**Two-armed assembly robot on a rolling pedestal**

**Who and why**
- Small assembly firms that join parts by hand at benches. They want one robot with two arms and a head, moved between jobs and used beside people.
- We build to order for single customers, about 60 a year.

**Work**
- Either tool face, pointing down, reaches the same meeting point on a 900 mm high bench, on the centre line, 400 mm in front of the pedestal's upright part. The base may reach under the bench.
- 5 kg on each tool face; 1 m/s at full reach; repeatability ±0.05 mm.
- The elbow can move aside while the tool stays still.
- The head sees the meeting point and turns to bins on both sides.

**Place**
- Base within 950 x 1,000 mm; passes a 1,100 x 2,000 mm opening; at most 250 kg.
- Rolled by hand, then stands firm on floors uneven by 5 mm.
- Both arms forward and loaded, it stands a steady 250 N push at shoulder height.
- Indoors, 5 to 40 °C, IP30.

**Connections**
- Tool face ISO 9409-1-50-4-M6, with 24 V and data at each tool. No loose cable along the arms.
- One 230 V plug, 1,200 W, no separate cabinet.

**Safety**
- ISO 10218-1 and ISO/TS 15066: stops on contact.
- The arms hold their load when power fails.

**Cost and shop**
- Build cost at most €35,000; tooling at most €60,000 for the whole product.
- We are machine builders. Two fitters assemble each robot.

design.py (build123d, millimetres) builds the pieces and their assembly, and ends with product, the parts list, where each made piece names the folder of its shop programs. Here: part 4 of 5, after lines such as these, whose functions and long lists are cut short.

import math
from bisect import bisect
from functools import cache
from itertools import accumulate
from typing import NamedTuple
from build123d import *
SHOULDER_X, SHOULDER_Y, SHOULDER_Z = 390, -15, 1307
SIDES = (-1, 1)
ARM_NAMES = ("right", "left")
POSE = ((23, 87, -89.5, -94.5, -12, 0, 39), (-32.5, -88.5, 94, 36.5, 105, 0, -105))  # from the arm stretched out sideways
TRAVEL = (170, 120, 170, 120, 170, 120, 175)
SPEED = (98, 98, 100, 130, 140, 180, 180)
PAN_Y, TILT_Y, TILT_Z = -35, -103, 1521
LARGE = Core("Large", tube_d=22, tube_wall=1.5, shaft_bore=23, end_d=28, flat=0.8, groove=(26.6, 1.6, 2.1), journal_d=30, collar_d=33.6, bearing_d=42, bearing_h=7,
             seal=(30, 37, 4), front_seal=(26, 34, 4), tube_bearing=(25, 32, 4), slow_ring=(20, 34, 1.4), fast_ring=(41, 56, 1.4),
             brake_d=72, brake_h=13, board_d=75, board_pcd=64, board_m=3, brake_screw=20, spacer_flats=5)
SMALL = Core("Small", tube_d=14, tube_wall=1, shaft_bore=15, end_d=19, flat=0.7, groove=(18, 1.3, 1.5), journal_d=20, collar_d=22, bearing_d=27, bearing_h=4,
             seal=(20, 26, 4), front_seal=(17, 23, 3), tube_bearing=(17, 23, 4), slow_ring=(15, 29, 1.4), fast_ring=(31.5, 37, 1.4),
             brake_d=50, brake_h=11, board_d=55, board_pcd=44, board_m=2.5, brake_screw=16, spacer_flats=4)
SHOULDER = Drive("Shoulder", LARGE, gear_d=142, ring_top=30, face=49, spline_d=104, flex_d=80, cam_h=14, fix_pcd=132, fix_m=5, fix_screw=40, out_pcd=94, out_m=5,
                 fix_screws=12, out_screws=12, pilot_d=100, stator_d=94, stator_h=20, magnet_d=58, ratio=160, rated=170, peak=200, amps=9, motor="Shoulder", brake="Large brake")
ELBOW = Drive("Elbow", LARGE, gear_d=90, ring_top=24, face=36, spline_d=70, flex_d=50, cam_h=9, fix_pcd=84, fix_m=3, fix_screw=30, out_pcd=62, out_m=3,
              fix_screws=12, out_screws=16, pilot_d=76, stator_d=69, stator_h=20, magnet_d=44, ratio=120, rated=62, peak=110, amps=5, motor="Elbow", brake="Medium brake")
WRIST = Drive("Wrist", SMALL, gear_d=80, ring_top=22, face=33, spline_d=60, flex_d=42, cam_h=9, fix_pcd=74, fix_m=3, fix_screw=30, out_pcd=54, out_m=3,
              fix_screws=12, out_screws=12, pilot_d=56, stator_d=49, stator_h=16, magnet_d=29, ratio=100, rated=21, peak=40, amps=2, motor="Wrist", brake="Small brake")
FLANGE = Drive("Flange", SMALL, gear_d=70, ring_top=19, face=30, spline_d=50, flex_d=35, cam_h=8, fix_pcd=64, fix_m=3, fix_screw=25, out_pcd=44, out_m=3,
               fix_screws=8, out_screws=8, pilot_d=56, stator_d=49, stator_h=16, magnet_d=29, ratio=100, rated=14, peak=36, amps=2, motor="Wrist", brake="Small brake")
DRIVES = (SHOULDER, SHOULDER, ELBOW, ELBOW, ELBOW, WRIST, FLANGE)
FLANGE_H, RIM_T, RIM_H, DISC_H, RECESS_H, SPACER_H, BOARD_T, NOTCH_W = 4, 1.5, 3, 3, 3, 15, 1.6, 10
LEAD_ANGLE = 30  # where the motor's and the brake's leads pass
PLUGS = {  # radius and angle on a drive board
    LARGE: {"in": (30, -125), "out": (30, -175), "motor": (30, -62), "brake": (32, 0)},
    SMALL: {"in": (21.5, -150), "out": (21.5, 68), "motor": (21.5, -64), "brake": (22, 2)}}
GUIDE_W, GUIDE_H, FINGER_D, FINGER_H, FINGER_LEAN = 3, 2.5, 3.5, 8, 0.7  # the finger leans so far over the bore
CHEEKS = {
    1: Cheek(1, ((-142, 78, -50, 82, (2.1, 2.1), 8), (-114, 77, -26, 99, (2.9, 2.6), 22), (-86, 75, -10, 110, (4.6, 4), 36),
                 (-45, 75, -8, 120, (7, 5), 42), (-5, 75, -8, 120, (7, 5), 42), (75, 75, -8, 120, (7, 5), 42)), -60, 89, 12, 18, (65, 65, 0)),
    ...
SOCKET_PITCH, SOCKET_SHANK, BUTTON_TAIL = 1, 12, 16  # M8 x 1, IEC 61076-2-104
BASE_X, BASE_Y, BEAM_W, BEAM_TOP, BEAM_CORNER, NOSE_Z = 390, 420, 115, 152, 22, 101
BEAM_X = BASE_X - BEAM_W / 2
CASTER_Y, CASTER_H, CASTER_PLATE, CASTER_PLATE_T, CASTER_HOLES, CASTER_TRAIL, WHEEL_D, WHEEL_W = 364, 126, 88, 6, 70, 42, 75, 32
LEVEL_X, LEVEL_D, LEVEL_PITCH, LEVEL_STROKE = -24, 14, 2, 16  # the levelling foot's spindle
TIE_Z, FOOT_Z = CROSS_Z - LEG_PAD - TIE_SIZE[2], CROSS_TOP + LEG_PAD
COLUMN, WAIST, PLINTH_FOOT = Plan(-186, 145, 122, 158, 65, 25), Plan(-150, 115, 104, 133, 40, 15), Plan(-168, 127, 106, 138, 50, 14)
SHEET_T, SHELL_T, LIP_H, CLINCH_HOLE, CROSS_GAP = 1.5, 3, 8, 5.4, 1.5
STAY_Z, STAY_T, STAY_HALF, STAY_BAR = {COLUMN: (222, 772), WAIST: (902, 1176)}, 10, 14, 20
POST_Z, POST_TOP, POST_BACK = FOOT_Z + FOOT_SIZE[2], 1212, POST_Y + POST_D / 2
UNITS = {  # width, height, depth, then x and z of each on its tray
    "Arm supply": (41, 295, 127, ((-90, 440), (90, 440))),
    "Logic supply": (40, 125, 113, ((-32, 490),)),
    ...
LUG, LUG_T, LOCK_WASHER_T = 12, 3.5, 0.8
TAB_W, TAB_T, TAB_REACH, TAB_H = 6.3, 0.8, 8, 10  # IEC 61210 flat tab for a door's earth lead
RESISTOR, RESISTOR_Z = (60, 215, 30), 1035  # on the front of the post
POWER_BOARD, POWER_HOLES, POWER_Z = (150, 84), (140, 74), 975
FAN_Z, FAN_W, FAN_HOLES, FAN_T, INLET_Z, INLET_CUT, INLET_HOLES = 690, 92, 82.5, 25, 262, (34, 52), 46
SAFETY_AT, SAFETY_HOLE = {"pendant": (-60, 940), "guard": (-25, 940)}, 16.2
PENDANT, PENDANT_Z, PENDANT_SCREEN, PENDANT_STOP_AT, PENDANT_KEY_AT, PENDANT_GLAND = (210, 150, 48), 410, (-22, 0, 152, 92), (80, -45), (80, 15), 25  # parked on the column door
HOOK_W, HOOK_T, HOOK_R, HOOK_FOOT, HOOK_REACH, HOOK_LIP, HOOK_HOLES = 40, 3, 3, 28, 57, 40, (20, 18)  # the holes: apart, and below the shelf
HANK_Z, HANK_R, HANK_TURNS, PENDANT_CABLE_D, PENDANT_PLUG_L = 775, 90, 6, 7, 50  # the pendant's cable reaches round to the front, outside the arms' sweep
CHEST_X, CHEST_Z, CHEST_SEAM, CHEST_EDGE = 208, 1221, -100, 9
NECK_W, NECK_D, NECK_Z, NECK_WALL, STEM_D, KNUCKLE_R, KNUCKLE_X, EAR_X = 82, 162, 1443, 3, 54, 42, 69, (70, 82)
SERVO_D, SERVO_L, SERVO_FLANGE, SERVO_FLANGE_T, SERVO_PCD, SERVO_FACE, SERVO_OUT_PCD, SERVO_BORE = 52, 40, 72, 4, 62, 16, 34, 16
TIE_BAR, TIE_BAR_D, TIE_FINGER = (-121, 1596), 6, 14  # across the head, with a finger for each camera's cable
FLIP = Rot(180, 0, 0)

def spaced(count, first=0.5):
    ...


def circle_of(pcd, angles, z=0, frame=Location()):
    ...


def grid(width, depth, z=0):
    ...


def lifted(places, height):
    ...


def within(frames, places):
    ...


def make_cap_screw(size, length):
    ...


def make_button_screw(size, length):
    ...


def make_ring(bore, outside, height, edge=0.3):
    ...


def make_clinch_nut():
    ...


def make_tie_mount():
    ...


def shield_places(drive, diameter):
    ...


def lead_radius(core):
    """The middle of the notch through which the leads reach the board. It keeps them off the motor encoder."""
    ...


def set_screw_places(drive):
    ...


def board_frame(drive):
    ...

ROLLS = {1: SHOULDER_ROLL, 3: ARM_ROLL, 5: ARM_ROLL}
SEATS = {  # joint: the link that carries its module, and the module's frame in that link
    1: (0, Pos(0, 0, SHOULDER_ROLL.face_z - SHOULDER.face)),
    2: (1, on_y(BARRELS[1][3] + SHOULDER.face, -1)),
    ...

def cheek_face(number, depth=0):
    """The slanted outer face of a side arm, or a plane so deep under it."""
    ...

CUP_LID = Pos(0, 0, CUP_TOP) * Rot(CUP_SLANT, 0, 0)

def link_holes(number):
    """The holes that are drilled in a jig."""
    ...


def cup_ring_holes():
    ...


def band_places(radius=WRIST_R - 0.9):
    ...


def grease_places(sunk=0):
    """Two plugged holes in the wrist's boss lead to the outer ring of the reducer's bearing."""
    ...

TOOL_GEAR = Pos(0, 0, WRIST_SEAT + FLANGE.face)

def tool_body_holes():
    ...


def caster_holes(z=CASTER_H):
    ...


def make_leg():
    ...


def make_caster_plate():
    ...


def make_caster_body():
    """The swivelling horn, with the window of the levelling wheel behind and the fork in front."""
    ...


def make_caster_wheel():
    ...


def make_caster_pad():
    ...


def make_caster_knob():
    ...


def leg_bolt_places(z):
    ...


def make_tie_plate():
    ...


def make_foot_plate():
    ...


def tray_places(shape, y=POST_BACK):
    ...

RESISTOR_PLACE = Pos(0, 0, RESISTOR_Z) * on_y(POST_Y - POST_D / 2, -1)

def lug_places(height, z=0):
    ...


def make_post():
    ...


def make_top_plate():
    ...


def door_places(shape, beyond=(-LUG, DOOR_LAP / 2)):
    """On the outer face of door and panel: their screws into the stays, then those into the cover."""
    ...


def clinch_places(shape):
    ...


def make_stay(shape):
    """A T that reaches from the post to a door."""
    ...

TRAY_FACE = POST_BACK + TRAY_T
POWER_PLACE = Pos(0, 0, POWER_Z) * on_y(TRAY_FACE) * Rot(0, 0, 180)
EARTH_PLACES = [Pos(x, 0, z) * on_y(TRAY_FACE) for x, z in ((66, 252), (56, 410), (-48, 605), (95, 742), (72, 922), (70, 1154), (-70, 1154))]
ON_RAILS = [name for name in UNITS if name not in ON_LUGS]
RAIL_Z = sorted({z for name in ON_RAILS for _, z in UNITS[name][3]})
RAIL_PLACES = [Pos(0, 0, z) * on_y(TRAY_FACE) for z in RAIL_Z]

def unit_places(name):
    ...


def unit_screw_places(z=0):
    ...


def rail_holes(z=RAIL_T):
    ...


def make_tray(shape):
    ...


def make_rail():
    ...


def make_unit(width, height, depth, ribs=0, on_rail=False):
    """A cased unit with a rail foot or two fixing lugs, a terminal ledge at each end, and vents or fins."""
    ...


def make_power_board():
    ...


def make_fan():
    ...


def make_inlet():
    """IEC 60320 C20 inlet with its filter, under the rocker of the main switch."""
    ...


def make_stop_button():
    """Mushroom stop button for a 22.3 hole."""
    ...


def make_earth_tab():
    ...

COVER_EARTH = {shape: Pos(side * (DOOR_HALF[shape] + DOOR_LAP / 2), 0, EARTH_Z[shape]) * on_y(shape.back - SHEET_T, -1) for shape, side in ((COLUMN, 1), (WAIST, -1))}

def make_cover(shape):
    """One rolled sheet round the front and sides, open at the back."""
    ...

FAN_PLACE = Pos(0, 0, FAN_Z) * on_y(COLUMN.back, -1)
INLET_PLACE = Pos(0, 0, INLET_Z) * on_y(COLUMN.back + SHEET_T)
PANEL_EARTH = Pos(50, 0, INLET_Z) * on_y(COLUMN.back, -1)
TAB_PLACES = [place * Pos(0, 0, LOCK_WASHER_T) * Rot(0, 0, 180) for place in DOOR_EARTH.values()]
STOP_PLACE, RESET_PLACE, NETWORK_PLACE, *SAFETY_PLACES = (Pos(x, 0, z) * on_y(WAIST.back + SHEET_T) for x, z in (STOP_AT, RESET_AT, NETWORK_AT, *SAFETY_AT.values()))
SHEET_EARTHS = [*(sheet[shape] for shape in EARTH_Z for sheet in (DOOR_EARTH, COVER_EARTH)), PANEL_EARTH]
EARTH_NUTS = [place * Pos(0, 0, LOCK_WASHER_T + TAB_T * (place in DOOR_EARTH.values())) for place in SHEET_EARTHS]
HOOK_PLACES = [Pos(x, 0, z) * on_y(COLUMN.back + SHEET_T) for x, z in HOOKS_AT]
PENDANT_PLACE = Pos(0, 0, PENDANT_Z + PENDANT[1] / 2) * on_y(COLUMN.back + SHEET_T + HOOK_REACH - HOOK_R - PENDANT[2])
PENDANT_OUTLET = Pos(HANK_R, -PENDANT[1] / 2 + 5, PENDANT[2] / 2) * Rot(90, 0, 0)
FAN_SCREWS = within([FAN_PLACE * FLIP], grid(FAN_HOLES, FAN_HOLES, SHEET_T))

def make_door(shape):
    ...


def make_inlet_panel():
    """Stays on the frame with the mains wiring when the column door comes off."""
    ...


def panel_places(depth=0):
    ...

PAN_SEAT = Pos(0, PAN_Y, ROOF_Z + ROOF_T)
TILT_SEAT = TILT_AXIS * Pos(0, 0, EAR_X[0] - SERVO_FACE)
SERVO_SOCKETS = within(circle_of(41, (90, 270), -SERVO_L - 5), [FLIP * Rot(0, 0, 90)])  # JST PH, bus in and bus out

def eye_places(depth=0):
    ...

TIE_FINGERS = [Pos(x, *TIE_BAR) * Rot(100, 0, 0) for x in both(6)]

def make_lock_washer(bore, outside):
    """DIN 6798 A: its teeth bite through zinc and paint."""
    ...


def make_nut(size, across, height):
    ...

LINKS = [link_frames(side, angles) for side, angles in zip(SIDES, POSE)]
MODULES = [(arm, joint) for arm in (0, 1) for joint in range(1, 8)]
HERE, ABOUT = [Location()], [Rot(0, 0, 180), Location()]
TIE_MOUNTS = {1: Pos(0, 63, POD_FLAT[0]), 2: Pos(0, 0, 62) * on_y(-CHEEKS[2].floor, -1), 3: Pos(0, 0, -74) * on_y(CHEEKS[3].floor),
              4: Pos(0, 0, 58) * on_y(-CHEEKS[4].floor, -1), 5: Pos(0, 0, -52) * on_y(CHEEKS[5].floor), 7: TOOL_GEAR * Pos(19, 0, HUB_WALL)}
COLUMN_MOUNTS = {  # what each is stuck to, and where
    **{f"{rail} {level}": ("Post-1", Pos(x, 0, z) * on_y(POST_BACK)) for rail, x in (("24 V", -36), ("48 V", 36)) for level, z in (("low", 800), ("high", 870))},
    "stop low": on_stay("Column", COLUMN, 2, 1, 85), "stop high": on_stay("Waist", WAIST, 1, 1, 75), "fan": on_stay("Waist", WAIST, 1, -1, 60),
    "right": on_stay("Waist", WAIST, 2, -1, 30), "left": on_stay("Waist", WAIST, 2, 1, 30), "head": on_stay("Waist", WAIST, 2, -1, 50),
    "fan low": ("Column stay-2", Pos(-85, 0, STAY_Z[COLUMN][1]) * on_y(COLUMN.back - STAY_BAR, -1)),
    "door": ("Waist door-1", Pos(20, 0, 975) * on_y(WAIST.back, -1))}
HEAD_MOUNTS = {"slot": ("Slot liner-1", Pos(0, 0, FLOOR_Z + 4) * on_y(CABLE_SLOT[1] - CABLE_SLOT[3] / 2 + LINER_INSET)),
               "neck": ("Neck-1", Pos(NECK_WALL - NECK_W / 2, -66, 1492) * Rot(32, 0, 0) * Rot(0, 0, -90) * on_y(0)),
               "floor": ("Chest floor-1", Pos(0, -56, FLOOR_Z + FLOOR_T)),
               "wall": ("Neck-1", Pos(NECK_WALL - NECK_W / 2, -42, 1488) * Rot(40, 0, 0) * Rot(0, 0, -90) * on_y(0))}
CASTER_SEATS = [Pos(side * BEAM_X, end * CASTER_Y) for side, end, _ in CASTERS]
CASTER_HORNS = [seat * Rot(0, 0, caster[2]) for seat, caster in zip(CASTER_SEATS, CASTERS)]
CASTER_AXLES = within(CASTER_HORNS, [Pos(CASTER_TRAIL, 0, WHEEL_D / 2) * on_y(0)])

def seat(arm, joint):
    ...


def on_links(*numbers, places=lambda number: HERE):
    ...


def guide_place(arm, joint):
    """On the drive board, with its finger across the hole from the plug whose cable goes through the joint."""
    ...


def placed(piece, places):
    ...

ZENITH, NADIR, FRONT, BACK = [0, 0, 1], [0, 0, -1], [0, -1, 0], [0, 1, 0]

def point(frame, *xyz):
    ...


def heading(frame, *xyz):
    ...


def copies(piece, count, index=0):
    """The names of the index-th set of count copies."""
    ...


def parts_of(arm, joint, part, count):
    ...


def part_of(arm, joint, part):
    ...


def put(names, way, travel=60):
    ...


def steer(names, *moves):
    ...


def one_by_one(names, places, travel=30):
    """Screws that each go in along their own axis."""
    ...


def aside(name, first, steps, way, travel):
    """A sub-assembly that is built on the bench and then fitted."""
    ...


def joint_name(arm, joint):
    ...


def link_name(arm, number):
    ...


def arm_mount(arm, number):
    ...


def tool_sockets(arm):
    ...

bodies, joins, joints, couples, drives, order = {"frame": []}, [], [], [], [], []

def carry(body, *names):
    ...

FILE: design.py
def fit_module(arm, joint):
    """Builds one joint module on the bench and screws it to its seat. Its screws are class 12.9; all screws in metal go in with threadlocker."""
    drive, frame, name, index = DRIVES[joint - 1], seat(arm, joint), joint_name(arm, joint), MODULES.index((arm, joint))
    front, rear = heading(frame), heading(frame, *NADIR)
    one, three = lambda part: part_of(arm, joint, part), lambda part: parts_of(arm, joint, part, 3)
    housing, shield, shaft, stator, magnets, seal, spring = map(one, ("motor housing", "bearing shield", "rotor shaft", "stator", "magnet rotor", "seal", "wave spring"))
    case, cam, spline, clip, case_ring = map(one, ("gear case", "wave generator", "gear output", "circlip", "case O-ring"))
    disc, tube, front_seal, disc_ring = map(one, ("output disc", "cable tube", "front seal", "disc O-ring"))
    fast_hub, slow_hub, fast_ring, slow_ring, tube_inner, tube_outer = map(one, ("motor hub", "output hub", "motor encoder", "output encoder", "tube inner ring", "tube outer ring"))
    brake, friction, board, guide = map(one, ("brake", "brake disc", "drive board", "cable guide"))
    brake_screws, spacers, board_screws = map(three, ("brake screw", "spacer", "board screw"))
    inner, outer, gear_screws = parts_of(arm, joint, "inner ring", 2), parts_of(arm, joint, "outer ring", 2), parts_of(arm, joint, "gear screw", drive.fix_screws)
    shield_screws, case_screws, shims, dowel = copies("Shield screw", 3, index), copies("Case screw", 2, index), copies("Board shim", 3, index), f"Output dowel-{index + 1}"
    (fast_screw, slow_screw), sideways, home = copies("Hub set screw", 2, index), heading(frame * set_screw_places(drive)[0]), link_name(arm, SEATS[joint][0])
    carry(home, housing, shield, stator, case, case_ring, seal, spring, brake, board, guide, *outer, *brake_screws, *shims, *spacers, *board_screws, *gear_screws, *shield_screws, *case_screws)
    carry(link_name(arm, 5 if joint == 6 else joint), spline, disc, disc_ring, front_seal, tube, slow_hub, slow_ring, slow_screw, tube_inner, dowel,
          *parts_of(arm, joint, "output screw", drive.out_screws))
    carry(f"{name} rotor", shaft, magnets, cam, clip, friction, fast_hub, fast_ring, fast_screw, tube_outer, *inner)
    # Nothing bonded has to part when a reducer, brake, seal or bearing is changed. The seals and the dowel bring their own oversize
    joins.extend([*([a, b, "glue"] for a, b in ((stator, housing), (magnets, shaft), (tube, disc), (fast_ring, fast_hub), (slow_ring, slow_hub), (guide, board))),
                  *([a, b, "press"] for a, b in ((seal, housing), (front_seal, disc), (dowel, spline), (tube_inner, slow_hub), (inner[0], shaft), (inner[1], shaft)))])
    axis, pose, travel = heading(LINKS[arm][joint], *(ZENITH if joint % 2 else BACK)), POSE[arm][joint - 1], TRAVEL[joint - 1]
    joints.append({"name": name, "type": "hinge", "on": link_name(arm, joint - 1), "moves": link_name(arm, joint), "at": point(frame, 0, 0, drive.face), "axis": axis,
                   "range": [-travel - pose, travel - pose]})
    joints.append({"name": f"{name} rotor", "type": "hinge", "on": home, "moves": f"{name} rotor", "at": point(frame, 0, 0, 0), "axis": axis})
    turns = drive.ratio + 1  # the flexspline stands and the circular spline turns
    couples.append({"follows": f"{name} rotor", "drive": name, "ratio": -turns if joint == 6 else turns, "between": [cam, spline], "unit": True})
    drives.append({"joint": name, "by": [stator, magnets], "rated": drive.rated, "peak": drive.peak, "speed": SPEED[joint - 1], "brake": True})
    order.extend(aside(f"{name} module", housing, [
        put(stator, rear), put([outer[0], inner[0]], rear),
        *aside(f"{name} shaft", shaft, [put(magnets, rear)], rear, 100), put(seal, front),
        put([outer[1], inner[1]], rear), put(spring, rear), put(shield, rear), *one_by_one(shield_screws, within([frame], shield_places(drive, drive.pilot_d))),
        put([brake, friction], rear), put(brake_screws, rear),
        # The dowel is pressed into the loose reducer, whose output ring is screwed by its own threads to the press's nest, so no bearing takes the force.
        put(case_ring, front), {"group": f"{name} reducer", "steps": [{"put": [spline, case, cam]}, put(dowel, front)]}, put(f"@{name} reducer", front),
        put(case_screws, rear), put(clip, front), put(disc_ring, front),
        *aside(f"{name} tube", disc, [put(front_seal, rear), put(tube, rear)], front, 130),
        *aside(f"{name} encoders", slow_hub, [put(slow_screw, sideways), put(slow_ring, rear), put([tube_inner, tube_outer], front), put(fast_hub, front), put(fast_ring, rear)], rear, 60),
        put(fast_screw, sideways), put(shims, rear), put(spacers, rear), *aside(f"{name} board", board, [put(guide, rear)], rear, 60), put(board_screws, rear)], front, 130))
    order.append(put(gear_screws, front))


def fit_arm(arm):
    """Module and link in turn, from the shoulder outward; then the covers."""
    frames = LINKS[arm]
    for joint in range(1, 6):
        fit_module(arm, joint)
        drive, front, body, link = DRIVES[joint - 1], heading(seat(arm, joint)), link_name(arm, joint), f"Link {joint}-{arm + 1}"
        screws, mount = parts_of(arm, joint, "output screw", drive.out_screws), arm_mount(arm, joint)
        carry(body, link, mount)
        joins.append([mount, link, "glue"])
        if joint in ROLLS:
            index = arm if joint == 1 else 2 * arm + (joint == 5)
            hub, skirt_screws = f"{drive.name} roll hub-{index + 1}", copies(f"{drive.name} skirt screw", ROLLS[joint].screws, index)
            key = f"Hub key-{len(ROLLS) * arm + joint // 2 + 1}"
            carry(body, hub, key, *skirt_screws)
            joins.append([key, hub, "press"])
            order.extend([*aside(f"{body} hub", hub, [put(key, front)], front, 60), put(screws, front, 20)])
            order.extend(aside(f"{body} with trim", link, [put(f"Trim ring-{arm + 1}", heading(frames[1], *NADIR))], front, 60) if joint == 1 else [put(link, front)])
            order.extend(one_by_one(skirt_screws, within([frames[joint]], link_holes(joint)[0].places), 15))
        else:
            order.extend([put(link, front, 12), put(screws, front)])
        order.append(put(mount, heading(frames[joint] * TIE_MOUNTS[joint]), 100))
    start = len(order)
    for joint in (6, 7):
        fit_module(arm, joint)
    order[start:] = aside(f"{ARM_NAMES[arm]} wrist", f"Link 6-{arm + 1}", order[start:], heading(frames[5], *FRONT), 130)
    tool, plate, band, cap, button = (f"{name}-{arm + 1}" for name in ("Tool body", "Tool plate", "Wrist band", "Shoulder cap", "Teach button"))
    sockets, inserts, band_screws, outward = tool_sockets(arm), copies("Band insert", 3, arm), copies("Band screw", 3, arm), heading(frames[7])
    order.extend([put(parts_of(arm, 6, "output screw", WRIST.out_screws), heading(frames[5], *BACK)), put(tool, outward), put(parts_of(arm, 7, "output screw", FLANGE.out_screws), outward),
                  *one_by_one([*sockets, button], within([frames[7]], tool_body_holes()[-1].places)), put(arm_mount(arm, 7), outward),
                  put(plate, outward), put(copies("Tool plate screw", 8, arm), outward),
                  {"group": f"{ARM_NAMES[arm]} band", "steps": [{"put": [band]}, *one_by_one(inserts, within([frames[6]], band_places()))]},
                  steer(f"@{ARM_NAMES[arm]} band", [20 * v for v in heading(frames[6], *NADIR)], [100 * v for v in heading(frames[6], *FRONT)]),
                  *one_by_one(band_screws + copies("Grease plug", 2, arm), within([frames[6]], band_places() + grease_places())), put(cap, heading(frames[1], *BACK))])
    carry(link_name(arm, 1), cap, f"Trim ring-{arm + 1}")
    carry(link_name(arm, 6), f"Link 6-{arm + 1}", band, *inserts, *band_screws, *copies("Grease plug", 2, arm))
    carry(link_name(arm, 7), tool, plate, button, arm_mount(arm, 7), *sockets, *copies("Tool plate screw", 8, arm))
    joins.extend([[cap, f"Link 1-{arm + 1}", "snap"], [f"Trim ring-{arm + 1}", f"Link 1-{arm + 1}", "glue"], [arm_mount(arm, 7), tool, "glue"],
                  *([insert, band, "press"] for insert in inserts)])  # the inserts are knurled and set hot
    for number in range(2, 6):
        cover, screws = f"Side cover {number}-{arm + 1}", copies("Shoulder cover screw", 6, arm) if number == 2 else copies("Cover screw", 4, 3 * arm + number - 3)
        carry(link_name(arm, number), cover, *screws)
        order.extend([put(cover, heading(frames[number], 0, CHEEKS[number].side, 0), 20), put(screws, heading(frames[number] * cheek_face(number).location), 15)])
    for index, number in enumerate((2, 4), 2 * arm):
        (back, front, lid), screws = (f"Cup {name}-{index + 1}" for name in ("back", "front", "lid")), copies("Cup screw", 4, index)
        carry(link_name(arm, number), back, front, lid, *screws)
        joins.append([lid, front, "glue"])
        order.extend([put(back, heading(frames[number], *FRONT), 100),
                      *aside(f"{link_name(arm, number)} cup", front, [put(lid, heading(frames[number] * CUP_LID, *FRONT))], heading(frames[number], *BACK), 100),
                      *one_by_one(screws, within([frames[number]], cup_ring_holes().places), 35)])


def fit_column():
    stays = copies("Column stay", 2) + copies("Waist stay", 2)
    joins.extend([name, "Post-1", "weld"] for name in ("Foot plate-1", "Top plate-1", *stays))  # MAG fillet welds
    joins.extend([f"Column tie mount-{k}", host, "glue"] for k, (host, _) in enumerate(COLUMN_MOUNTS.values(), 1))
    order.extend([{"put": ["Tie plate-1"]}, put(copies("Leg", 2), ZENITH),
                  *aside("column frame", "Post-1", [put("Foot plate-1", NADIR), put("Top plate-1", ZENITH), put(stays, BACK)], ZENITH, 60), put(copies("Leg bolt", 6), ZENITH, 125)])
    for k, axle in enumerate(CASTER_AXLES, 1):
        horn, pad, knob = (f"Caster {part}-{k}" for part in ("body", "pad", "knob"))
        carry(f"caster {k}", horn)
        carry(f"foot {k}", knob, pad)  # the knob is a nut that stays at its height while the spindle goes down
        carry(f"wheel {k}", f"Caster wheel-{k}")
        joints.append({"name": f"swivel {k}", "type": "hinge", "on": "frame", "moves": f"caster {k}", "at": point(CASTER_SEATS[k - 1], 0, 0, NOSE_Z), "axis": ZENITH})
        joints.append({"name": f"wheel {k}", "type": "hinge", "on": f"caster {k}", "moves": f"wheel {k}", "at": point(axle, 0, 0, 0), "axis": heading(axle)})
        joints.append({"name": f"foot {k}", "type": "screw", "on": f"caster {k}", "moves": f"foot {k}", "at": point(CASTER_HORNS[k - 1], LEVEL_X, 0, 30), "axis": NADIR,
                       "pitch": LEVEL_PITCH, "range": [0, 360 * LEVEL_STROKE / LEVEL_PITCH], "holds_by": [knob, horn]})  # past 7 mm it lifts the robot off its wheels
        order.append(put([f"Caster plate-{k}", horn, pad, knob, f"Caster wheel-{k}"], NADIR, 100))
    for k, place in enumerate(within(ABOUT, caster_holes()), 1):
        order.append(steer(f"Caster screw-{k}", [0, 0, -36.5], [math.copysign(70, place.position.X * (abs(place.position.X) - BEAM_X)), 0, 0], [0, 0, -60]))
    units = [copy for name in UNITS for copy in copies(name, len(UNITS[name][3]))]
    joins.extend([f"{name}-{k}", f"Rail-{RAIL_Z.index(z) + 1}", "snap"] for name in ON_RAILS for k, (_, z) in enumerate(UNITS[name][3], 1))
    order.extend([
        put("Plinth front-1", FRONT, 200), put("Plinth back-1", BACK, 200), put(copies("Plinth screw", 4), NADIR, 35),
        put(["Column tray-1", "Waist tray-1"], BACK, 160), put(copies("Tray screw", 8), BACK),
        *one_by_one(copies("Column tie mount", len(COLUMN_MOUNTS) - 1), [place for _, place in COLUMN_MOUNTS.values()]),
        put(copies("Rail", 3), BACK), put(copies("Rail screw", 6), BACK), *(put(unit, BACK, 160) for unit in units), put(copies("Unit screw", 6), BACK),
        put(copies("Earth lock washer", len(SHEET_EARTHS + EARTH_PLACES))[len(SHEET_EARTHS):], BACK), put(copies("Earth screw", len(EARTH_PLACES)), BACK),
        put(copies("Power spacer", 4), BACK), put("Power board-1", BACK), put(copies("Power screw", 4), BACK),
        put("Braking resistor-1", FRONT), put(copies("Resistor screw", 2), FRONT)])


def fit_chest():
    dowels = copies("Frame dowel", 6)
    joins.extend([dowel, host, "press"] for index, host in enumerate(("Top plate-1", "Arm plate-1", "Arm plate-2")) for dowel in copies("Frame dowel", 2, index))
    order.extend([put(dowels[:2], ZENITH),
                  *aside("chest frame", "Chest floor-1", [put(copies("Arm plate", 2), ZENITH), put(dowels[2:], NADIR), put(copies("Floor screw", 6), NADIR)], ZENITH, 60),
                  put(copies("Chest lock washer", 6), ZENITH), put(copies("Chest bolt", 6), ZENITH), put("Slot liner-1", ZENITH), put(["Head tie mount-1", "Head tie mount-3"], ZENITH),
                  put("Chest roof-1", ZENITH), put(copies("Roof screw", 6), ZENITH),
                  put("Chest web-1", FRONT), put(copies("Web screw", 16), FRONT), put("Chest web-2", BACK), put(copies("Web screw", 16, 1), BACK)])
    joins.append(["Slot liner-1", "Chest floor-1", "glue"])
    for arm, side in enumerate(SIDES):
        order.extend([put(f"{ARM_NAMES[arm].title()} chest shell-1", [side, 0, 0], 220), put(f"Ring carrier-{arm + 1}", [side, 0, 0]), put(copies("Shell screw", 4, arm), [side, 0, 0])])
        fit_arm(arm)
        for index, way in enumerate(SIDES, 2 * arm):
            order.extend([put(f"Chest ring-{index + 1}", [0, 0, way * side], 100), put(copies("Ring screw", 2, index), [0, 0, way * side], 40)])


def fit_head():
    right, left = [-1, 0, 0], [1, 0, 0]
    eye = heading(eye_places()[0], *NADIR)
    carry("neck", "Servo output-1", "Servo case-2", "Neck-1", "Neck lid-1", "Stem ring-1", "Head tie mount-2", "Head tie mount-4", "Tilt outer ring-1",
          *copies("Stem screw", 4), *copies("Tilt servo screw", 4), *copies("Lid screw", 2))
    carry("head", "Servo output-2", "Head base-1", "Tilt pivot-1", "Tilt inner ring-1", "Right cheek-1", "Left cheek-1", "Face-1", "Chin lip-1", *copies("Camera", 2), *copies("Lens", 2),
          *copies("Horn screw", 4), *copies("Pivot screw", 3), *copies("Cheek screw", 6), *copies("Face screw", 2), *copies("Camera screw", 4))
    joins.extend([f"Head tie mount-{k}", host, "glue"] for k, (host, _) in enumerate(HEAD_MOUNTS.values(), 1))
    joins.extend([["Chin lip-1", "Head base-1", "glue"], ["Tilt outer ring-1", "Neck-1", "glue"]])
    for k, (name, on, moves, frame, travel) in enumerate((("head pan", "frame", "neck", PAN_SEAT, 90), ("head tilt", "neck", "head", TILT_SEAT, 30)), 1):
        joints.append({"name": name, "type": "hinge", "on": on, "moves": moves, "at": point(frame, 0, 0, 0), "axis": heading(frame), "range": [-travel, travel]})
        drives.append({"joint": name, "by": [f"Servo case-{k}", f"Servo output-{k}"], "rated": 3, "peak": 6, "speed": 90})
    order.extend([
        put(["Servo case-1", "Servo output-1"], ZENITH, 90), put(copies("Pan servo screw", 4), ZENITH), put("Collar-1", ZENITH), put(copies("Collar screw", 4), ZENITH, 70),
        *aside("neck", "Neck-1", [put(["Servo case-2", "Servo output-2"], left), put(copies("Tilt servo screw", 4), left), put(["Tilt outer ring-1", "Tilt inner ring-1"], right)], ZENITH, 60),
        *(steer(f"Head tie mount-{k}", [20, 0, 0], [0, 40, 0], [0, 0, 60]) for k in (2, 4)),
        steer("Stem ring-1", [0, 0, 50], [0, 20, 0], [0, 0, 80]), put(copies("Stem screw", 4), ZENITH, 130),
        *aside("head", "Head base-1", [put("Chin lip-1", NADIR), put(["Camera-1", "Lens-1"], eye, 30), put(["Camera-2", "Lens-2"], eye, 30), put(copies("Camera screw", 4), eye, 20)], ZENITH, 100),
        put(copies("Horn screw", 4), left, 40), put("Tilt pivot-1", right, 40), put(copies("Pivot screw", 3), right, 30),
        steer("Neck lid-1", [0, 0, 2], [0, 120, 0]), put(copies("Lid screw", 2), ZENITH, 20),
        put("Right cheek-1", right), put(copies("Cheek screw", 3), left, 20), put("Left cheek-1", left), put(copies("Cheek screw", 3, 1), right, 20),
        put("Face-1", ZENITH, 220), put(copies("Face screw", 2), BACK, 30),
        put("Chest panel-1", FRONT), *one_by_one(copies("Panel screw", 4), panel_places(), 15)])


def fit_covers():
    """The covers go on last, from the front, and the doors draw them to the stays."""
    joins.append(["Waist band-1", "Waist cover-1", "glue"])
    column_nuts, waist_nuts = copies("Cover nut", 6), copies("Cover nut", 10)[6:]
    joins.extend([nut, cover, "press"] for cover, nuts in (("Column cover-1", column_nuts), ("Waist cover-1", waist_nuts)) for nut in nuts)
    joins.extend(["Pendant-1", hook, "rests"] for hook in copies("Pendant hook", 2))
    stud = lambda k, *tab: [put(f"Earth stud-{k}", BACK), *(put(name, FRONT) for name in (f"Earth lock washer-{k}", *tab, f"Earth nut-{k}"))]
    order.extend([
        *aside("column cover", "Column cover-1", [put(column_nuts, FRONT), *stud(2)], FRONT, 340),  # the nuts are clinched in before coating
        steer("Column top front-1", [0, 0, LIP_H + 1], [0, -200, 0]), steer("Column top back-1", [0, 0, LIP_H + 1], [0, 200, 0]),
        *aside("waist cover", "Waist cover-1", [put(waist_nuts, FRONT), *stud(4), put("Waist band-1", ZENITH)], FRONT, 270),
        put(["Right armpit cover-1", "Left armpit cover-1"], NADIR), put(copies("Armpit screw", 4), NADIR, 70),
        *aside("inlet panel", "Inlet panel-1", [put("Mains inlet-1", BACK), put(copies("Inlet screw", 2), BACK), put(copies("Inlet nut", 2), FRONT), *stud(5)], BACK, 60),
        *aside("column door", "Column door-1", [put("Fan-1", FRONT), put(copies("Fan screw", 4), BACK), put(copies("Pendant hook", 3), BACK), put(copies("Hook screw", 6), BACK),
                                                put(copies("Hook nut", 6), FRONT), *stud(1, "Earth tab-1")], BACK, 60),
        *aside("waist door", "Waist door-1", [
            put(["Stop button-1", "Reset button-1", "Network socket-1", "Pendant socket-1", "Safety socket-1"], BACK), *stud(3, "Earth tab-2"),
            put(["Stop contacts-1", "Button contacts-1", "Network nut-1", *copies("Safety nut", 2), f"Column tie mount-{len(COLUMN_MOUNTS)}"], FRONT)], BACK, 60),
        put(copies("Door screw", 18), BACK, 20), steer(["Pendant-1", "Pendant stop-1"], [0, 0, HOOK_LIP + 5], [0, 100, 0]), put(["Bridging plug-1", "Pendant plug-1"], BACK, 20)])


def both_arms(*right):
    return right, tuple(-angle for angle in right)


WORK = ((both_arms(50, 55, -60, -45, -4, 103, -40), 45, 20, 1.3),
        (both_arms(36, 96, -81, -83, 83, 98, -40), -45, 20, 1.6),
        (((36, 108, -92, -78, 73, 85, 140), (-36, -108, 92, 78, -73, -85, 40)), 0, 25, 1.6),
        (POSE, 0, 0, 2))

def show():
    return [{"move": {**{joint_name(arm, joint): pose[arm][joint - 1] - POSE[arm][joint - 1] for arm, joint in MODULES}, "head pan": pan, "head tilt": tilt}, "seconds": seconds}
            for pose, pan, tilt, seconds in WORK]


# ================================================================ wiring
BUS = {LARGE: ("+48V", "+48V", "+48V", "+24V", "CAN_H", "GND", "GND", "GND", "+24V_BRAKE", "CAN_L"),
       SMALL: ("+48V", "GND", "+48V", "GND", "+24V", "+24V_BRAKE", "CAN_H", "CAN_L")}
FUSES = {"supply": 20, LARGE: 15, SMALL: 5, "resistor": 8, "+24V": 3, "+24V_BRAKE": 2, "pendant": 1, "head": 2, "tool": 1}  # amps; wires and contacts behind each bear as much
BUS_WIRES = {LARGE: "AWG20 PTFE flex", SMALL: "AWG22 PTFE flex"}
TOOL_LINES = ("+24V_TOOL", "GND", "TOOL_OUT", "TOOL_IN", "+24V_TOOL", "GND", "RS485_A", "RS485_B", "BUTTON", "GND")
TOOL_PINS = {"signals": (1, 3, 2, 4), "data": (5, 7, 6, 8), "button": (9, 10)}  # each M8 socket has 24 V on pin 1 and 0 V on pin 3, as IEC 60947-5-2 asks
POWER_PLUGS = {"supply 1": (-51, -34), "supply 2": (-30, -34), "left": (-54, 16), "right": (54, 16), "resistor": (60, -10), "24 V": (24, -33), "computer": (-14, 34),
               "head": (22, 34), "fan": (3, -34), "pendant": (-8, -34)}
SAFETY_LINES, PENDANT_SUPPLY = ("S11", "S14", "S21", "S24", "S33", "S34", "E11", "E12", "E21", "E22"), ("+24V_PENDANT", "GND")  # two stop channels, reset, two enabling channels
PENDANT_LINES = ("S12", "S13", "S22", "S23", *SAFETY_LINES[6:], *PENDANT_SUPPLY, "TX_P", "TX_N", "RX_P", "RX_N")
DOOR_PLUG = [-55, 88, 1035]
HEAD_BUS = ("+24V_HEAD", "GND", "CAN_H_HEAD", "CAN_L_HEAD")
COMPUTER_LINES = ("+24V", *HEAD_BUS[1:], "CAN_H_R", "CAN_L_R", "CAN_H_L", "CAN_L_L", "STOP")
COLOURS = {"+24V_BRAKE": "violet", "+24V": "orange", "+": "red", "GND": "black", "CAN_H": "yellow", "CAN_L": "green", "PE": "green-yellow", "L": "brown", "N": "blue", "U": "brown", "V": "black", "W": "grey", "": "white"}
FREE_LENGTHS = {
    "mains": [190], "earth": [220], "panel earth": [250], "door earth": [350], "block earth": [48], "cover earth": [185], "0 V earth": [62], "tray earth": [165], "waist door earth": [310],
    "waist cover earth": [175], "share": [275], "network": [300], "switched mains": [85], "logic mains": [120], "mains 1": [165], "mains 2": [100], "supply 1": [70],
    "supply 2": [140], "coil 1": [125], "coil 2": [100], "contactor bridge": [260], "48 V": [100, 72, 67, 65, 295, 235], "24 V": [285, 72, 105, 295], "relay supply": [90],
    "stop": [240, 135, 145, 330], "door": [105, 70, 75, 110, 70], "fan": [260, 170, 80],
    "pendant": [4000], "pendant data": [335], "resistor": [260], "computer": [50], "pan": [205, 185], "tilt": [115, 275, 115],
    "cameras": [295, 80, 140, 92, 80, 145, 92], "shoulder motor": [85], "elbow motor": [80], "wrist motor": [70], "shoulder brake": [50], "elbow brake": [50], "wrist brake": [50],
    "right trunk": [225, 225], "left trunk": [225, 175], "bus 1": [55, 260, 50], "bus 2": [55, 210, 135], "bus 3": [55, 175, 95], "bus 4": [55, 190, 130],
    "bus 5": [55, 235, 190, 42], "bus 6": [50], "tool": [36, 125, 15, 18, 40]}
harnesses = []


def harness(name, after, ends, runs, wires=(), holds=None, prefix="", braided=(), **more):
    """Runs list their stations and points; the free lengths go in between the stations. braided: the runs that wear a braided sleeve."""
    lengths = iter(FREE_LENGTHS.get(name, [0] * 12))
    runs = [[item for stop in run[:-1] for item in ([stop, next(lengths)] if isinstance(stop, str) else [stop])] + run[-1:] for run in runs]
    runs = [{"via": run, "cover": "braid"} if k in braided else run for k, run in enumerate(runs)]
    harnesses.append({"name": f"{prefix} {name}".strip(), "after": after, "ends": ends, "holds": holds or {}, "runs": runs, "wires": list(wires), **more})


def wires(nets, start, end, size, amps, signal_size=None, first=(1, 1)):
    """Pin to pin, from the first pins on."""
    rows = []
    for k, net in enumerate(nets):
        signal = signal_size and not net.startswith(("+", "GND"))
        colour = next(colour for lead, colour in COLOURS.items() if net.startswith(lead))
        rows.append([net, f"{start}.{first[0] + k}", f"{end}.{first[1] + k}", f"{signal_size if signal else size} {colour}", 0.05 if signal else amps])
    return rows


def lead(name, after, start, end, way, nets, *size, **more):
    """One set of wires between two ends."""
    harness(name, after, {"a": start, "b": end}, [["a", *way, "b"]], wires(nets, "a", "b", *size), **more)


def end_on(copy, by, frame, **more):
    return {"on": copy, "by": by, "at": point(frame, 0, 0, 0), "out": heading(frame), "row": heading(frame, 1, 0, 0), **more}


def tie(copy, mount, bundle):
    return {"tie": copy, "at": point(mount, 0, 0, 4.7 + bundle / 2), "along": heading(mount, *BACK)}


def column_ties(bundle, *names):
    return {name: tie(f"Column tie mount-{list(COLUMN_MOUNTS).index(name) + 1}", COLUMN_MOUNTS[name][1], bundle) for name in names}


def guide_tie(arm, joint, bundle):
    """The bus is tied on both sides of each joint: to the guide's finger on the drive, and in the next link."""
    frame, finger = guide_place(arm, joint), DRIVES[joint - 1].core.cable_d / 2 - FINGER_LEAN
    return {"tie": part_of(arm, joint, "cable guide"), "at": point(frame, finger - bundle / 2 - 0.2, 0, FINGER_H - 3), "along": heading(frame)}


def joint_ties(arm, joint, bundle):
    return {"guide": guide_tie(arm, joint, bundle), "tie": tie(arm_mount(arm, joint), LINKS[arm][joint] * TIE_MOUNTS[joint], bundle)}


def bus_wires(core, source=lambda net: net):
    """Each rail is laid for the whole current of its fuse. source: a net's name where the wire starts."""
    rows, poles = [], BUS[core].count("GND")
    for pin, net in enumerate(BUS[core], 1):
        size, amps = (BUS_WIRES[core], FUSES[core] / poles) if net in ("+48V", "GND") else ("AWG24 PTFE flex", FUSES.get(net))
        rows += wires([net if source(net) == net else f"{source(net)}>{net}"], "a", "b", size, amps, "AWG26 PTFE flex", (pin, pin))
    return rows


def arm_net(net, side):
    return net if net == "GND" else f"{net}_{side[0].upper()}"


def wrist_net(net):
    return net.replace("+48V", "+48V_WRIST")


def plug(arm, joint, name, **more):
    return {"board": part_of(arm, joint, "drive board"), "ref": f"J{list(PLUGS[LARGE]).index(name) + 1}", **more}


def power_plug(name):
    return {"board": "Power board-1", "ref": f"J{list(POWER_PLUGS).index(name) + 1}"}


def over(arm, joint, name, *spots):
    """Points above a drive board on the way from its axis to a plug: (share of the way, height)."""
    drive = DRIVES[joint - 1]
    radius, angle = PLUGS[drive.core].get(name, (lead_radius(drive.core), -LEAD_ANGLE))
    return [point(seat(arm, joint) * board_frame(drive) * Rot(0, 0, angle), share * radius, 0, height) for share, height in spots]


LINK_WAYS = {  # (y, z) in each link, before and after its tie
    1: (((0, -142), (14, -105), (30, -72), (46, -57)), ((86, -43),)),
    2: (((-50, -3), (-74, 16)), ((-66, 135), (-55, 157), (-38, 155))),
    3: (((-3, -128), (12, -112), (24, -95)), ((36, -50), (65, -48), (76, -38))),
    4: (((-44, -3), (-68, 16)), ((-60, 135), (-49, 157), (-36, 155))),
    5: (((-4, -128), (10, -111), (38, -112), (52, -104), (66, -88)), ((84, -22), (79, -2), (59, 0), (0, 0))),
}


def wire_arm(arm):
    frames, side, prefix = LINKS[arm], SIDES[arm], ARM_NAMES[arm]
    for joint, drive in enumerate(DRIVES, 1):
        frame, radius, fitted = seat(arm, joint), drive.core.board_pcd / 2, parts_of(arm, joint, "board screw", 3)[-1]
        outlet = lambda angle, z: frame * Rot(0, 0, angle) * Pos(radius, 0, z) * FLIP
        stator = end_on(part_of(arm, joint, "stator"), "lead", outlet(LEAD_ANGLE, -2 - drive.stator_h) * Rot(0, 0, 90), pitch=2.4)
        brake = end_on(part_of(arm, joint, "brake"), "lead", outlet(LEAD_ANGLE - math.degrees(7 / radius), drive.encoder_z), pitch=1.3)
        lead(f"{drive.motor.lower()} motor", fitted, stator, plug(arm, joint, "motor", fitted_in_place=True), over(arm, joint, "notch", (0.96, 0), (0.96, 14)), "UVW",
             f"AWG{ {SHOULDER: 18, ELBOW: 20, WRIST: 24, FLANGE: 24}[drive]} silicone", drive.amps, prefix=joint_name(arm, joint))
        lead(f"{drive.motor.lower()} brake", fitted, brake, plug(arm, joint, "brake"), over(arm, joint, "notch", (1.08, 1)) + over(arm, joint, "brake", (1, 14)), ("+24V_BRAKE", "BRAKE"),
             "AWG26 PTFE flex", 0.21, prefix=joint_name(arm, joint))
    seated = lambda joint: parts_of(arm, joint, "gear screw", DRIVES[joint - 1].fix_screws)[-1]
    way = [[side * 54, 50, 1025], [side * 40, 52, 1130], prefix, [side * 22, 14, 1228], *over(arm, 1, "in", (1, 50))]
    harness(f"{prefix} trunk", seated(1), {"a": power_plug(prefix) | {"keyed": "label"}, "b": plug(arm, 1, "in")}, [["a", *way, "b"]],
            bus_wires(LARGE, lambda net: arm_net(net, prefix)), column_ties(5.5, prefix), braided=[0])
    for joint, (before, beyond) in LINK_WAYS.items():
        inside = lambda spots: [point(frames[joint], 0, *spot) for spot in spots]
        ends = {"a": plug(arm, joint, "out", keyed="label"), "b": plug(arm, joint + 1, "in")}
        start, way = ["a", *over(arm, joint, "out", (0.45, 22)), "guide"], ["guide", *inside(before), "tie", *inside(beyond)]
        if joint < 5:
            harness(f"bus {joint}", seated(joint + 1), ends, [start, way[:way.index("tie") + 1], [*way[way.index("tie"):], "b"]], bus_wires(LARGE), joint_ties(arm, joint, 5.5), prefix, [1])
        else:
            harness("bus 5", parts_of(arm, 6, "output screw", WRIST.out_screws)[-1], ends, [start, [*way, "wrist"], ["wrist", *over(arm, 6, "in", (0.45, 17)), "b"]],
                    bus_wires(SMALL, wrist_net), joint_ties(arm, 5, 4.4) | {"wrist": guide_tie(arm, 6, 4.4)}, prefix, [1])
    harness("bus 6", seated(7), {"a": plug(arm, 6, "out", keyed="label"), "b": plug(arm, 7, "in")}, [["a", point(frames[6], -8, -42, 30), "b"]], bus_wires(SMALL), prefix=prefix)
    tails = {key: end_on(name, "lead", frames[7] * place * Pos(0, 0, -BUTTON_TAIL if key == "button" else -SOCKET_SHANK) * FLIP * Rot(0, 0, 90), pitch=1.5)
             for key, name, place in zip(TOOL_PINS, [*tool_sockets(arm), f"Teach button-{arm + 1}"], tool_body_holes()[-1].places)}
    rows = [row for key, pads in TOOL_PINS.items() for pin, pad in enumerate(pads, 1)
            for row in wires([TOOL_LINES[pad - 1]], "a", key, "AWG28 PTFE flex", 0.05 if key == "button" else FUSES["tool"], "AWG28 PTFE flex", (pad, pin))]
    runs = [["a", *over(arm, 7, "out", (0.45, 18)), "guide"], ["guide", point(frames[7] * TOOL_GEAR, 0, 0, 2), "tie"], *(["tie", key] for key in tails)]
    harness("tool", arm_mount(arm, 7), {"a": plug(arm, 7, "out", fitted_in_place=True), **tails}, runs, rows, joint_ties(arm, 7, 3.8), prefix, [1])


def terminal(name, way, x=0, depth=0.6, copy=1, by="ferrule", **more):
    """A row of terminals in the upper (way = 1) or lower end of a unit."""
    _, height, deep, _ = UNITS[name]
    return end_on(f"{name}-{copy}", by, unit_places(name)[copy - 1] * Pos(x, -way * height / 2, depth * deep) * Rot(90 * way, 0, 0), **{"pitch": 5.5} | more)


def hank():
    """The way of the pendant's cable: down from its plug, and in turns over the upper hook toward the door."""
    pitch, steps = PENDANT_CABLE_D + 0.2, 16
    middle = HOOK_PLACES[2] * Pos(0, math.sqrt(HANK_R ** 2 - (HOOK_W / 2) ** 2) - pitch / 2, HOOK_REACH - pitch)
    turns = [point(middle * Rot(0, 0, 360 * k / steps), 0, -HANK_R, -pitch * k / steps) for k in range(HANK_TURNS * steps + steps // 4 + 1)]
    return [[-61, 196, 928], [-66, 206, 890], [-70, 202, 825], [-40, 198, 790], *turns]


def wire_column():
    fitted, mains, control, heavy, amps = "Resistor screw-2", "1.5 mm2", "0.5 mm2", "4 mm2", FUSES[LARGE]
    inlet = INLET_PLACE * Pos(0, 0, -45) * FLIP
    lead("mains", fitted, end_on("Mains inlet-1", "spade 6.3", inlet * Pos(-5, 5), pitch=11), terminal("Breaker", -1, pitch=18), [[-25, 50, 245]], ("L_IN", "N_IN"), mains, 10)
    stud = {"on": "Earth screw-1", "by": "ring M4", "at": point(EARTH_PLACES[0], 0, 0, 0), "out": [-0.6, 0, 0.8], "row": BACK}
    lead("earth", fitted, end_on("Mains inlet-1", "spade 6.3", inlet * Pos(10, -6)), stud, [[35, 35, 268]], ["PE"], mains, 0)
    panel = {**stud, "on": "Earth stud-5", "at": point(PANEL_EARTH, 0, 0, 0), "out": ZENITH, "row": FRONT}
    tabs = [end_on(f"Earth tab-{k}", "spade 6.3", place * Pos(0, TAB_REACH, TAB_H)) for k, place in enumerate(TAB_PLACES, 1)]
    lead("block earth", fitted, {**stud, "on": "Earth screw-2", "at": point(EARTH_PLACES[1], 0, 0, 0), "out": NADIR}, terminal("Terminal block", 1, 18, 0.3), [], ["PE"], mains, 0)
    lead("panel earth", fitted, terminal("Terminal block", -1, depth=0.65), panel, [[34, 55, 272], [52, 85, 310], [50, 125, 305]], ["PE"], mains, 0)
    lead("door earth", fitted, terminal("Terminal block", -1, -14, 0.65), tabs[0], [[12, 50, 280], [8, 72, 390], [-10, 95, 310], [-5, 100, 360]], ["PE"], mains, 0)
    cover = {**panel, "on": "Earth stud-2", "at": point(COVER_EARTH[COLUMN], 0, 0, 0), "out": [-1, 0, 0], "after": "Column top back-1"}
    lead("cover earth", fitted, terminal("Terminal block", -1, 14, 0.65), cover, [[52, 50, 262], [75, 115, 255]], ["PE"], mains, 0)
    screw = lambda k, way: {**stud, "on": f"Earth screw-{k}", "at": point(EARTH_PLACES[k - 1], 0, 0, 0), "out": way}
    lead("0 V earth", fitted, terminal("Logic supply", 1, 10, 0.3), screw(3, NADIR), [], ["GND>PE"], mains, 0)
    lead("tray earth", fitted, screw(4, ZENITH), screw(5, NADIR), [], ["PE"], mains, 0)
    lead("waist door earth", fitted, screw(6, ZENITH), tabs[1], [[76, 25, 1185], [92, 55, 1060], [66, 62, 1090]], ["PE"], mains, 0)
    cover = {**panel, "on": "Earth stud-4", "at": point(COVER_EARTH[WAIST], 0, 0, 0), "out": [1, 0, 0], "after": "Armpit screw-4"}
    lead("waist cover earth", fitted, screw(7, ZENITH), cover, [[-68, 30, 1185], [-55, 90, 1152]], ["PE"], mains, 0)
    lead("switched mains", fitted, terminal("Breaker", 1, pitch=18), terminal("Terminal block", 1, -14), [[-8, 28, 390]], "LN", mains, 10)
    lead("logic mains", fitted, terminal("Terminal block", 1, 10), terminal("Logic supply", -1), [[10, 50, 398]], ("L", "N", "PE"), mains, 1)
    for copy, side in enumerate(SIDES, 1):
        lead(f"mains {copy}", fitted, terminal("Terminal block", -1, 12 * side, 0.4), terminal("Arm supply", -1, depth=0.25, copy=copy),
             [[65, 20, 262]] if side > 0 else [[-5, 12, 258], [-65, 14, 255]], ("L", "N", "PE"), mains, 5)
        lead(f"supply {copy}", fitted, terminal("Arm supply", 1, -8 * side, copy=copy), terminal("Contactor", -1, 10 * side), [[-10 + 55 * side, 62, 614]], [f"+48V_RAW_{copy}"], heavy, amps)
        lead(f"coil {copy}", fitted, terminal("Safety relay", 1, depth=0.1 * copy + 0.05, pitch=5), terminal("Contactor", -1, depth=0.25, copy=copy), [[15 + 20 * side, 16, 595]],
             (f"COIL_{copy}", "GND", f"MIRROR_{copy}", f"MIRROR_{copy + 1}"), "1 mm2", 0.2, control)
    lead("share", fitted, *(terminal("Arm supply", -1, depth=0.68, copy=copy, by="JST PH 2") for copy in (1, 2)), [[-60, 80, 236], [60, 80, 236]], ("SHARE", "SENSE"), "AWG24", 0.05)
    lead("contactor bridge", fitted, terminal("Contactor", 1, pitch=20), terminal("Contactor", -1, copy=2, pitch=20), [[-20, 45, 755], [0, 45, 720], [0, 45, 640], [20, 45, 605]],
         ["+48V_HALF_1", "+48V_HALF_2"], heavy, amps)
    ends = {"a": terminal("Contactor", 1, copy=2, pitch=20), "b1": power_plug("supply 1"), "b2": power_plug("supply 2"),
            **{f"minus{k}": terminal("Arm supply", 1, 8 * side, 0.2, k) for k, side in enumerate(SIDES, 1)}}
    harness("48 V", fitted, ends, [["a", "48 V low", "48 V high", "b1"], ["48 V high", "b2"], ["minus1", [-85, 12, 700], [-30, 8, 742], [20, 8, 752], "48 V low"],
                                   ["minus2", [80, 12, 720], "48 V low"]],
            [row for k in (1, 2) for row in wires([f"+48V_{k}"], "a", f"b{k}", heavy, amps, first=(k, k)) + wires(["GND"], f"minus{k}", f"b{k}", heavy, amps, first=(1, 3 - k))],
            column_ties(10.2, "48 V low", "48 V high"))
    harness("24 V", fitted, {"a": terminal("Logic supply", 1, -8, 0.7), "relay": terminal("Safety relay", 1, depth=0.4), "b": power_plug("24 V")},
            [["a", [-72, 40, 620], [-72, 25, 725], "24 V low", "24 V high", [-28, 30, 905], "b"], ["relay", [8, 25, 620], [0, 22, 735], [-28, 18, 760], "24 V low"]],
            wires(("+24V_IN", "GND"), "a", "b", mains, 9) + wires(["+24V_SAFE"], "relay", "b", mains, 4.4, first=(1, 3)) + wires(("STOP", "+24V_RELAY"), "relay", "b", control, 0.1, first=(2, 4)),
            column_ties(7.5, "24 V low", "24 V high"))
    lead("relay supply", fitted, terminal("Logic supply", 1, 8, 0.55), terminal("Safety relay", 1, depth=0.55), [[3, 56, 580]], ("+24V_IN", "GND"), mains, 4.8)
    contacts = lambda copy, place: end_on(copy, "ferrule", place * Pos(0, 20, -30) * Rot(-90, 0, 0), pitch=6)
    # All that leads to a door has a loop that lets it stand 200 off, and ends in a plug or a push-on tab; then the door is laid down.
    door_plug = {"by": "Micro-Fit 2x6", "at": DOOR_PLUG, "row": [1, 0, 0]}
    ends = {"a": terminal("Safety relay", 1, depth=0.7, pitch=3.8), "board": power_plug("pendant"), "plug": door_plug | {"out": ZENITH, "mates": "door.a", "after": "@waist door"}}
    harness("stop", fitted, ends, [["a", [18, 95, 630], [17, 92, 725], "stop low", "stop high"], ["board", [26, 45, 915], [24, 60, 868], "stop high"],
                                   ["stop high", [-10, 62, 960], [-88, 62, 1010], [-85, 75, 1090], "plug"]],
            wires(SAFETY_LINES, "a", "plug", "0.34 mm2", 0.05) + wires(PENDANT_SUPPLY, "board", "plug", "AWG22", 0.5, first=(1, 11)), column_ties(6.6, "stop low", "stop high"), braided=[0, 2])
    rear = {name: place * Pos(0, 0, -10) * FLIP for name, place in zip(SAFETY_AT, SAFETY_PLACES)}
    pins = {str(pin): point(place, 0, 0, 0) for pin, place in enumerate(circle_of(11, spaced(10), 0, rear["pendant"]), 1)}
    ends = {"a": door_plug | {"out": NADIR, "mates": "stop.plug"}, "button": contacts("Stop contacts-1", STOP_PLACE), "reset": contacts("Button contacts-1", RESET_PLACE),
            "pendant": end_on("Pendant socket-1", "lead", rear["pendant"], pins=pins), "guard": end_on("Safety socket-1", "lead", rear["guard"], pitch=2.5)}
    rows = wires(SAFETY_LINES[4:6], "a", "reset", "AWG24", 0.05, first=(5, 1)) + wires(PENDANT_LINES[4:10], "a", "pendant", "AWG24", 0.5, "AWG24", (7, 5))
    for channel, (first, second) in enumerate(((1, 2), (3, 4)), 1):  # each channel runs through the button and both sockets in turn
        chain = (("a", first), ("button", first), ("button", second), ("pendant", first), ("pendant", second), ("guard", first), ("guard", second), ("a", second))
        rows += [[f"S{channel}{k}", "%s.%d" % a, "%s.%d" % b, "AWG24 white", 0.05] for k, (a, b) in enumerate(zip(chain[::2], chain[1::2]), 1)]
    harness("door", f"Column tie mount-{len(COLUMN_MOUNTS)}", ends, [["a", "door"], *(["door", name] for name in list(ends)[1:])], rows, column_ties(7, "door"))
    ends = {"a": {"on": "Pendant socket-1", "drawn": "Pendant plug-1", "by": "M12 17", "at": point(SAFETY_PLACES[0], 0, 0, PENDANT_PLUG_L), "out": BACK},
            "b": end_on("Pendant-1", "mould", PENDANT_PLACE * PENDANT_OUTLET * Pos(0, 0, PENDANT_GLAND))}
    cores = [[net, str(pin), str(pin), "white", 0.5 if net in PENDANT_SUPPLY else 0.05] for pin, net in enumerate(PENDANT_LINES, 1)]
    harness("pendant", "Pendant plug-1", ends, [["a", *hank(), "b"]],
            cables=[{"kind": "14x0.14 twisted-pair pendant cable", "d": PENDANT_CABLE_D, "from": "a", "to": "b", "cores": cores}])
    lead("fan", fitted, end_on("Fan-1", "spade 2.8", FAN_PLACE * Pos(-FAN_W / 2, 30, 18) * Rot(0, -90, 90), pitch=6), power_plug("fan"), [[-80, 128, 640], [-105, 120, 650], "fan low", "fan"],
         ("+24V", "GND"), "AWG22", 0.13, holds=column_ties(3, "fan low", "fan"))
    ends = {"a": end_on("Braking resistor-1", "lead", RESISTOR_PLACE * Pos(-20, -RESISTOR[1] / 2, 12) * Rot(90, 0, 0), pitch=4), "b": power_plug("resistor")}
    harness("resistor", fitted, ends, [["a", [-55, -100, 895], [-72, -60, 890], [-72, 0, 900], [-66, 40, 940], "b"]],
            wires(("+48V_DUMP", "DUMP"), "a", "b", "AWG18 silicone", FUSES["resistor"]) + wires(("+24V", "+24V_RELAY"), "a", "b", "AWG22 silicone", 0.1, first=(3, 3)), braided=[0])
    lead("computer", fitted, power_plug("computer"), terminal("Computer", -1, 30, by="JST XH 9"), [], COMPUTER_LINES, "AWG22 silicone", 1.7, "AWG26 silicone")
    patch = [{"kind": "slim Cat6 patch cable", "d": 3.6, "from": "a", "to": "b", "amps": 0.05}]
    ends = {"a": terminal("Computer", -1, 60, 0.4, by="RJ45"), "b": end_on("Network socket-1", "RJ45", NETWORK_PLACE * Pos(0, 0, -26) * FLIP)}
    harness("network", fitted, ends, [["a", [88, 30, 960], [92, 35, 870], [62, 32, 880], "b"]], cables=patch)
    ends = {"a": terminal("Computer", -1, -38, 0.55, by="RJ45", keyed="label"), "b": end_on("Pendant socket-1", "mould", rear["pendant"])}
    harness("pendant data", fitted, ends, [["a", [-45, 35, 960], [-45, 45, 865], [-85, 60, 870], [-70, 62, 930], "b"]], cables=patch)


def wire_head():
    sockets = [[end_on(f"Servo case-{k}", "JST PH 4", frame * place) for place in SERVO_SOCKETS] for k, frame in enumerate((PAN_SEAT, TILT_SEAT), 1)]
    rear = PAN_SEAT.position.Z - SERVO_L
    lead("pan", "Pan servo screw-4", power_plug("head"), sockets[0][0], [[-22, 48, 1030], [-22, 52, 1130], "head", [-10, 20, 1228]], HEAD_BUS, "AWG24 silicone", 1.7, "AWG26 silicone",
         holds=column_ties(3.5, "head"), braided=[0])
    ties = lambda bundle, *names: {name: tie(f"Head tie mount-{list(HEAD_MOUNTS).index(name) + 1}", HEAD_MOUNTS[name][1], bundle) for name in names}
    way = [[0, -76, 1275], "floor", [0, PAN_Y - 4, 1275], [0, PAN_Y - 4, rear], [0, PAN_Y - 4, NECK_Z - 20], "wall"]
    lead("tilt", "Stem screw-4", sockets[0][1], sockets[1][0], way, HEAD_BUS, "AWG24 PTFE flex", 0.9, "AWG26 PTFE flex", holds=ties(3.2, "floor", "wall"), braided=[0])
    holds = ties(4.8, "slot", "neck")
    ends, runs = {}, [["slot", [0, PAN_Y + 3, rear], [0, PAN_Y + 3, NECK_Z - 30], "neck"]]
    for k, (side, eye, finger) in enumerate(zip(SIDES, eye_places(32), TIE_FINGERS), 1):
        ends |= {f"port{k}": terminal("Computer", 1, 32 * side, 0.35, by="USB-A"), f"eye{k}": end_on(f"Camera-{k}", "micro USB", eye * FLIP)}
        holds[f"bar{k}"] = {"tie": "Head base-1", "at": point(finger, 0, TIE_FINGER - 4, -TIE_BAR_D / 2 - 1.5), "along": heading(finger, *BACK)}
        runs += [[f"port{k}", "slot"], ["neck", [side * 4 - 22, TILT_Y, 1555], f"bar{k}", [side * 21, -137, 1628], f"eye{k}"]]
    harness("cameras", "Pivot screw-3", ends, runs, holds=holds,
            cables=[{"kind": "USB robot cable", "d": 2.8, "from": f"port{k}", "to": f"eye{k}", "amps": 0.2} for k in (1, 2)])


if __name__ == "__main__":
    chest_ends = lifted(on_links(0), CHEST_X - SHOULDER_X)
    assembly = Compound(children=[
        *placed(make_leg(), ABOUT),  # Leg
        *placed(make_caster_plate(), CASTER_SEATS),  # Caster plate
        *placed(make_caster_body(), CASTER_HORNS),  # Caster body
        *placed(make_caster_wheel(), CASTER_AXLES),  # Caster wheel
        *placed(make_caster_pad(), CASTER_HORNS),  # Caster pad
        *placed(make_caster_knob(), CASTER_HORNS),  # Caster knob
        *placed(make_cap_screw(8, 16), within(ABOUT, caster_holes(CASTER_H - CASTER_PLATE_T))),  # Caster screw
        *placed(make_tie_plate(), [Pos(0, 0, TIE_Z)]),  # Tie plate
        *placed(make_foot_plate(), [Pos(0, 0, FOOT_Z)]),  # Foot plate
        *placed(make_cap_screw(12, 120), leg_bolt_places(POST_Z)),  # Leg bolt
        *placed(make_post(), HERE),  # Post
        *placed(make_top_plate(), [Pos(0, 0, POST_TOP)]),  # Top plate
        *placed(make_stay(COLUMN), [Pos(0, 0, z - STAY_T / 2) for z in STAY_Z[COLUMN]]),  # Column stay
        *placed(make_tray(COLUMN), HERE),  # Column tray
        *placed(make_cover(COLUMN), HERE),  # Column cover
        *placed(make_door(COLUMN), HERE),  # Column door
        *placed(make_inlet_panel(), HERE),  # Inlet panel
        *placed(make_stay(WAIST), [Pos(0, 0, z - STAY_T / 2) for z in STAY_Z[WAIST]]),  # Waist stay
        *placed(make_tray(WAIST), HERE),  # Waist tray
        *placed(make_cover(WAIST), HERE),  # Waist cover
        *placed(make_door(WAIST), HERE),  # Waist door
        *placed(make_cap_screw(5, 12), tray_places(COLUMN, TRAY_FACE) + tray_places(WAIST, TRAY_FACE)),  # Tray screw
        *placed(make_button_screw(4, 6), door_places(COLUMN) + door_places(WAIST)),  # Door screw
        *placed(make_clinch_nut(), clinch_places(COLUMN) + clinch_places(WAIST)),  # Cover nut
        *placed(make_rail(), RAIL_PLACES),  # Rail
        *placed(make_cap_screw(4, 6), within(RAIL_PLACES, rail_holes())),  # Rail screw
        *placed(make_unit(*UNITS["Arm supply"][:3], ribs=4), unit_places("Arm supply")),  # Arm supply
        *placed(make_unit(*UNITS["Logic supply"][:3], ribs=4, on_rail=True), unit_places("Logic supply")),  # Logic supply
        *placed(make_unit(*UNITS["Breaker"][:3], on_rail=True), unit_places("Breaker")),  # Breaker
        *placed(make_unit(*UNITS["Terminal block"][:3], ribs=6, on_rail=True), unit_places("Terminal block")),  # Terminal block
        *placed(make_unit(*UNITS["Safety relay"][:3], on_rail=True), unit_places("Safety relay")),  # Safety relay
        *placed(make_unit(*UNITS["Contactor"][:3], on_rail=True), unit_places("Contactor")),  # Contactor
        *placed(make_unit(*UNITS["Computer"][:3], ribs=18), unit_places("Computer")),  # Computer
        *placed(make_unit(*RESISTOR, ribs=7), [RESISTOR_PLACE]),  # Braking resistor
        *placed(make_cap_screw(4, 8), unit_screw_places(LUG_T)),  # Unit screw
        *placed(make_cap_screw(4, 10), within([RESISTOR_PLACE], lug_places(RESISTOR[1], LUG_T))),  # Resistor screw
        *placed(make_cap_screw(4, 6), lifted(EARTH_PLACES, LOCK_WASHER_T)),  # Earth screw
        *placed(make_lock_washer(4.3, 8), SHEET_EARTHS + EARTH_PLACES),  # Earth lock washer
        *placed(make_button_screw(4, 8), within(SHEET_EARTHS, [FLIP * Pos(0, 0, SHEET_T)])),  # Earth stud
        *placed(make_nut(4, 7, 3.2), EARTH_NUTS),  # Earth nut
        *placed(make_earth_tab(), TAB_PLACES),  # Earth tab
        *placed(make_power_board(), lifted([POWER_PLACE], 6)),  # Power board
        *placed(make_ring(3.2, 6, 6), within([POWER_PLACE], grid(*POWER_HOLES))),  # Power spacer
        *placed(make_cap_screw(3, 12), within([POWER_PLACE], grid(*POWER_HOLES, 6 + BOARD_T))),  # Power screw
        *placed(make_tie_mount(), [place for _, place in COLUMN_MOUNTS.values()]),  # Column tie mount
        *placed(make_fan(), [FAN_PLACE]),  # Fan
        *placed(make_button_screw(4, 12), FAN_SCREWS),  # Fan screw
        *placed(make_inlet(), [INLET_PLACE]),  # Mains inlet
        *placed(make_cap_screw(3, 8), circle_of(INLET_HOLES, (0, 180), 3, INLET_PLACE)),  # Inlet screw

        *placed(make_nut(3, 5.5, 2.4), circle_of(INLET_HOLES, (0, 180), -SHEET_T - 2.4, INLET_PLACE)),  # Inlet nut
        *placed(make_stop_button(), [STOP_PLACE]),  # Stop button
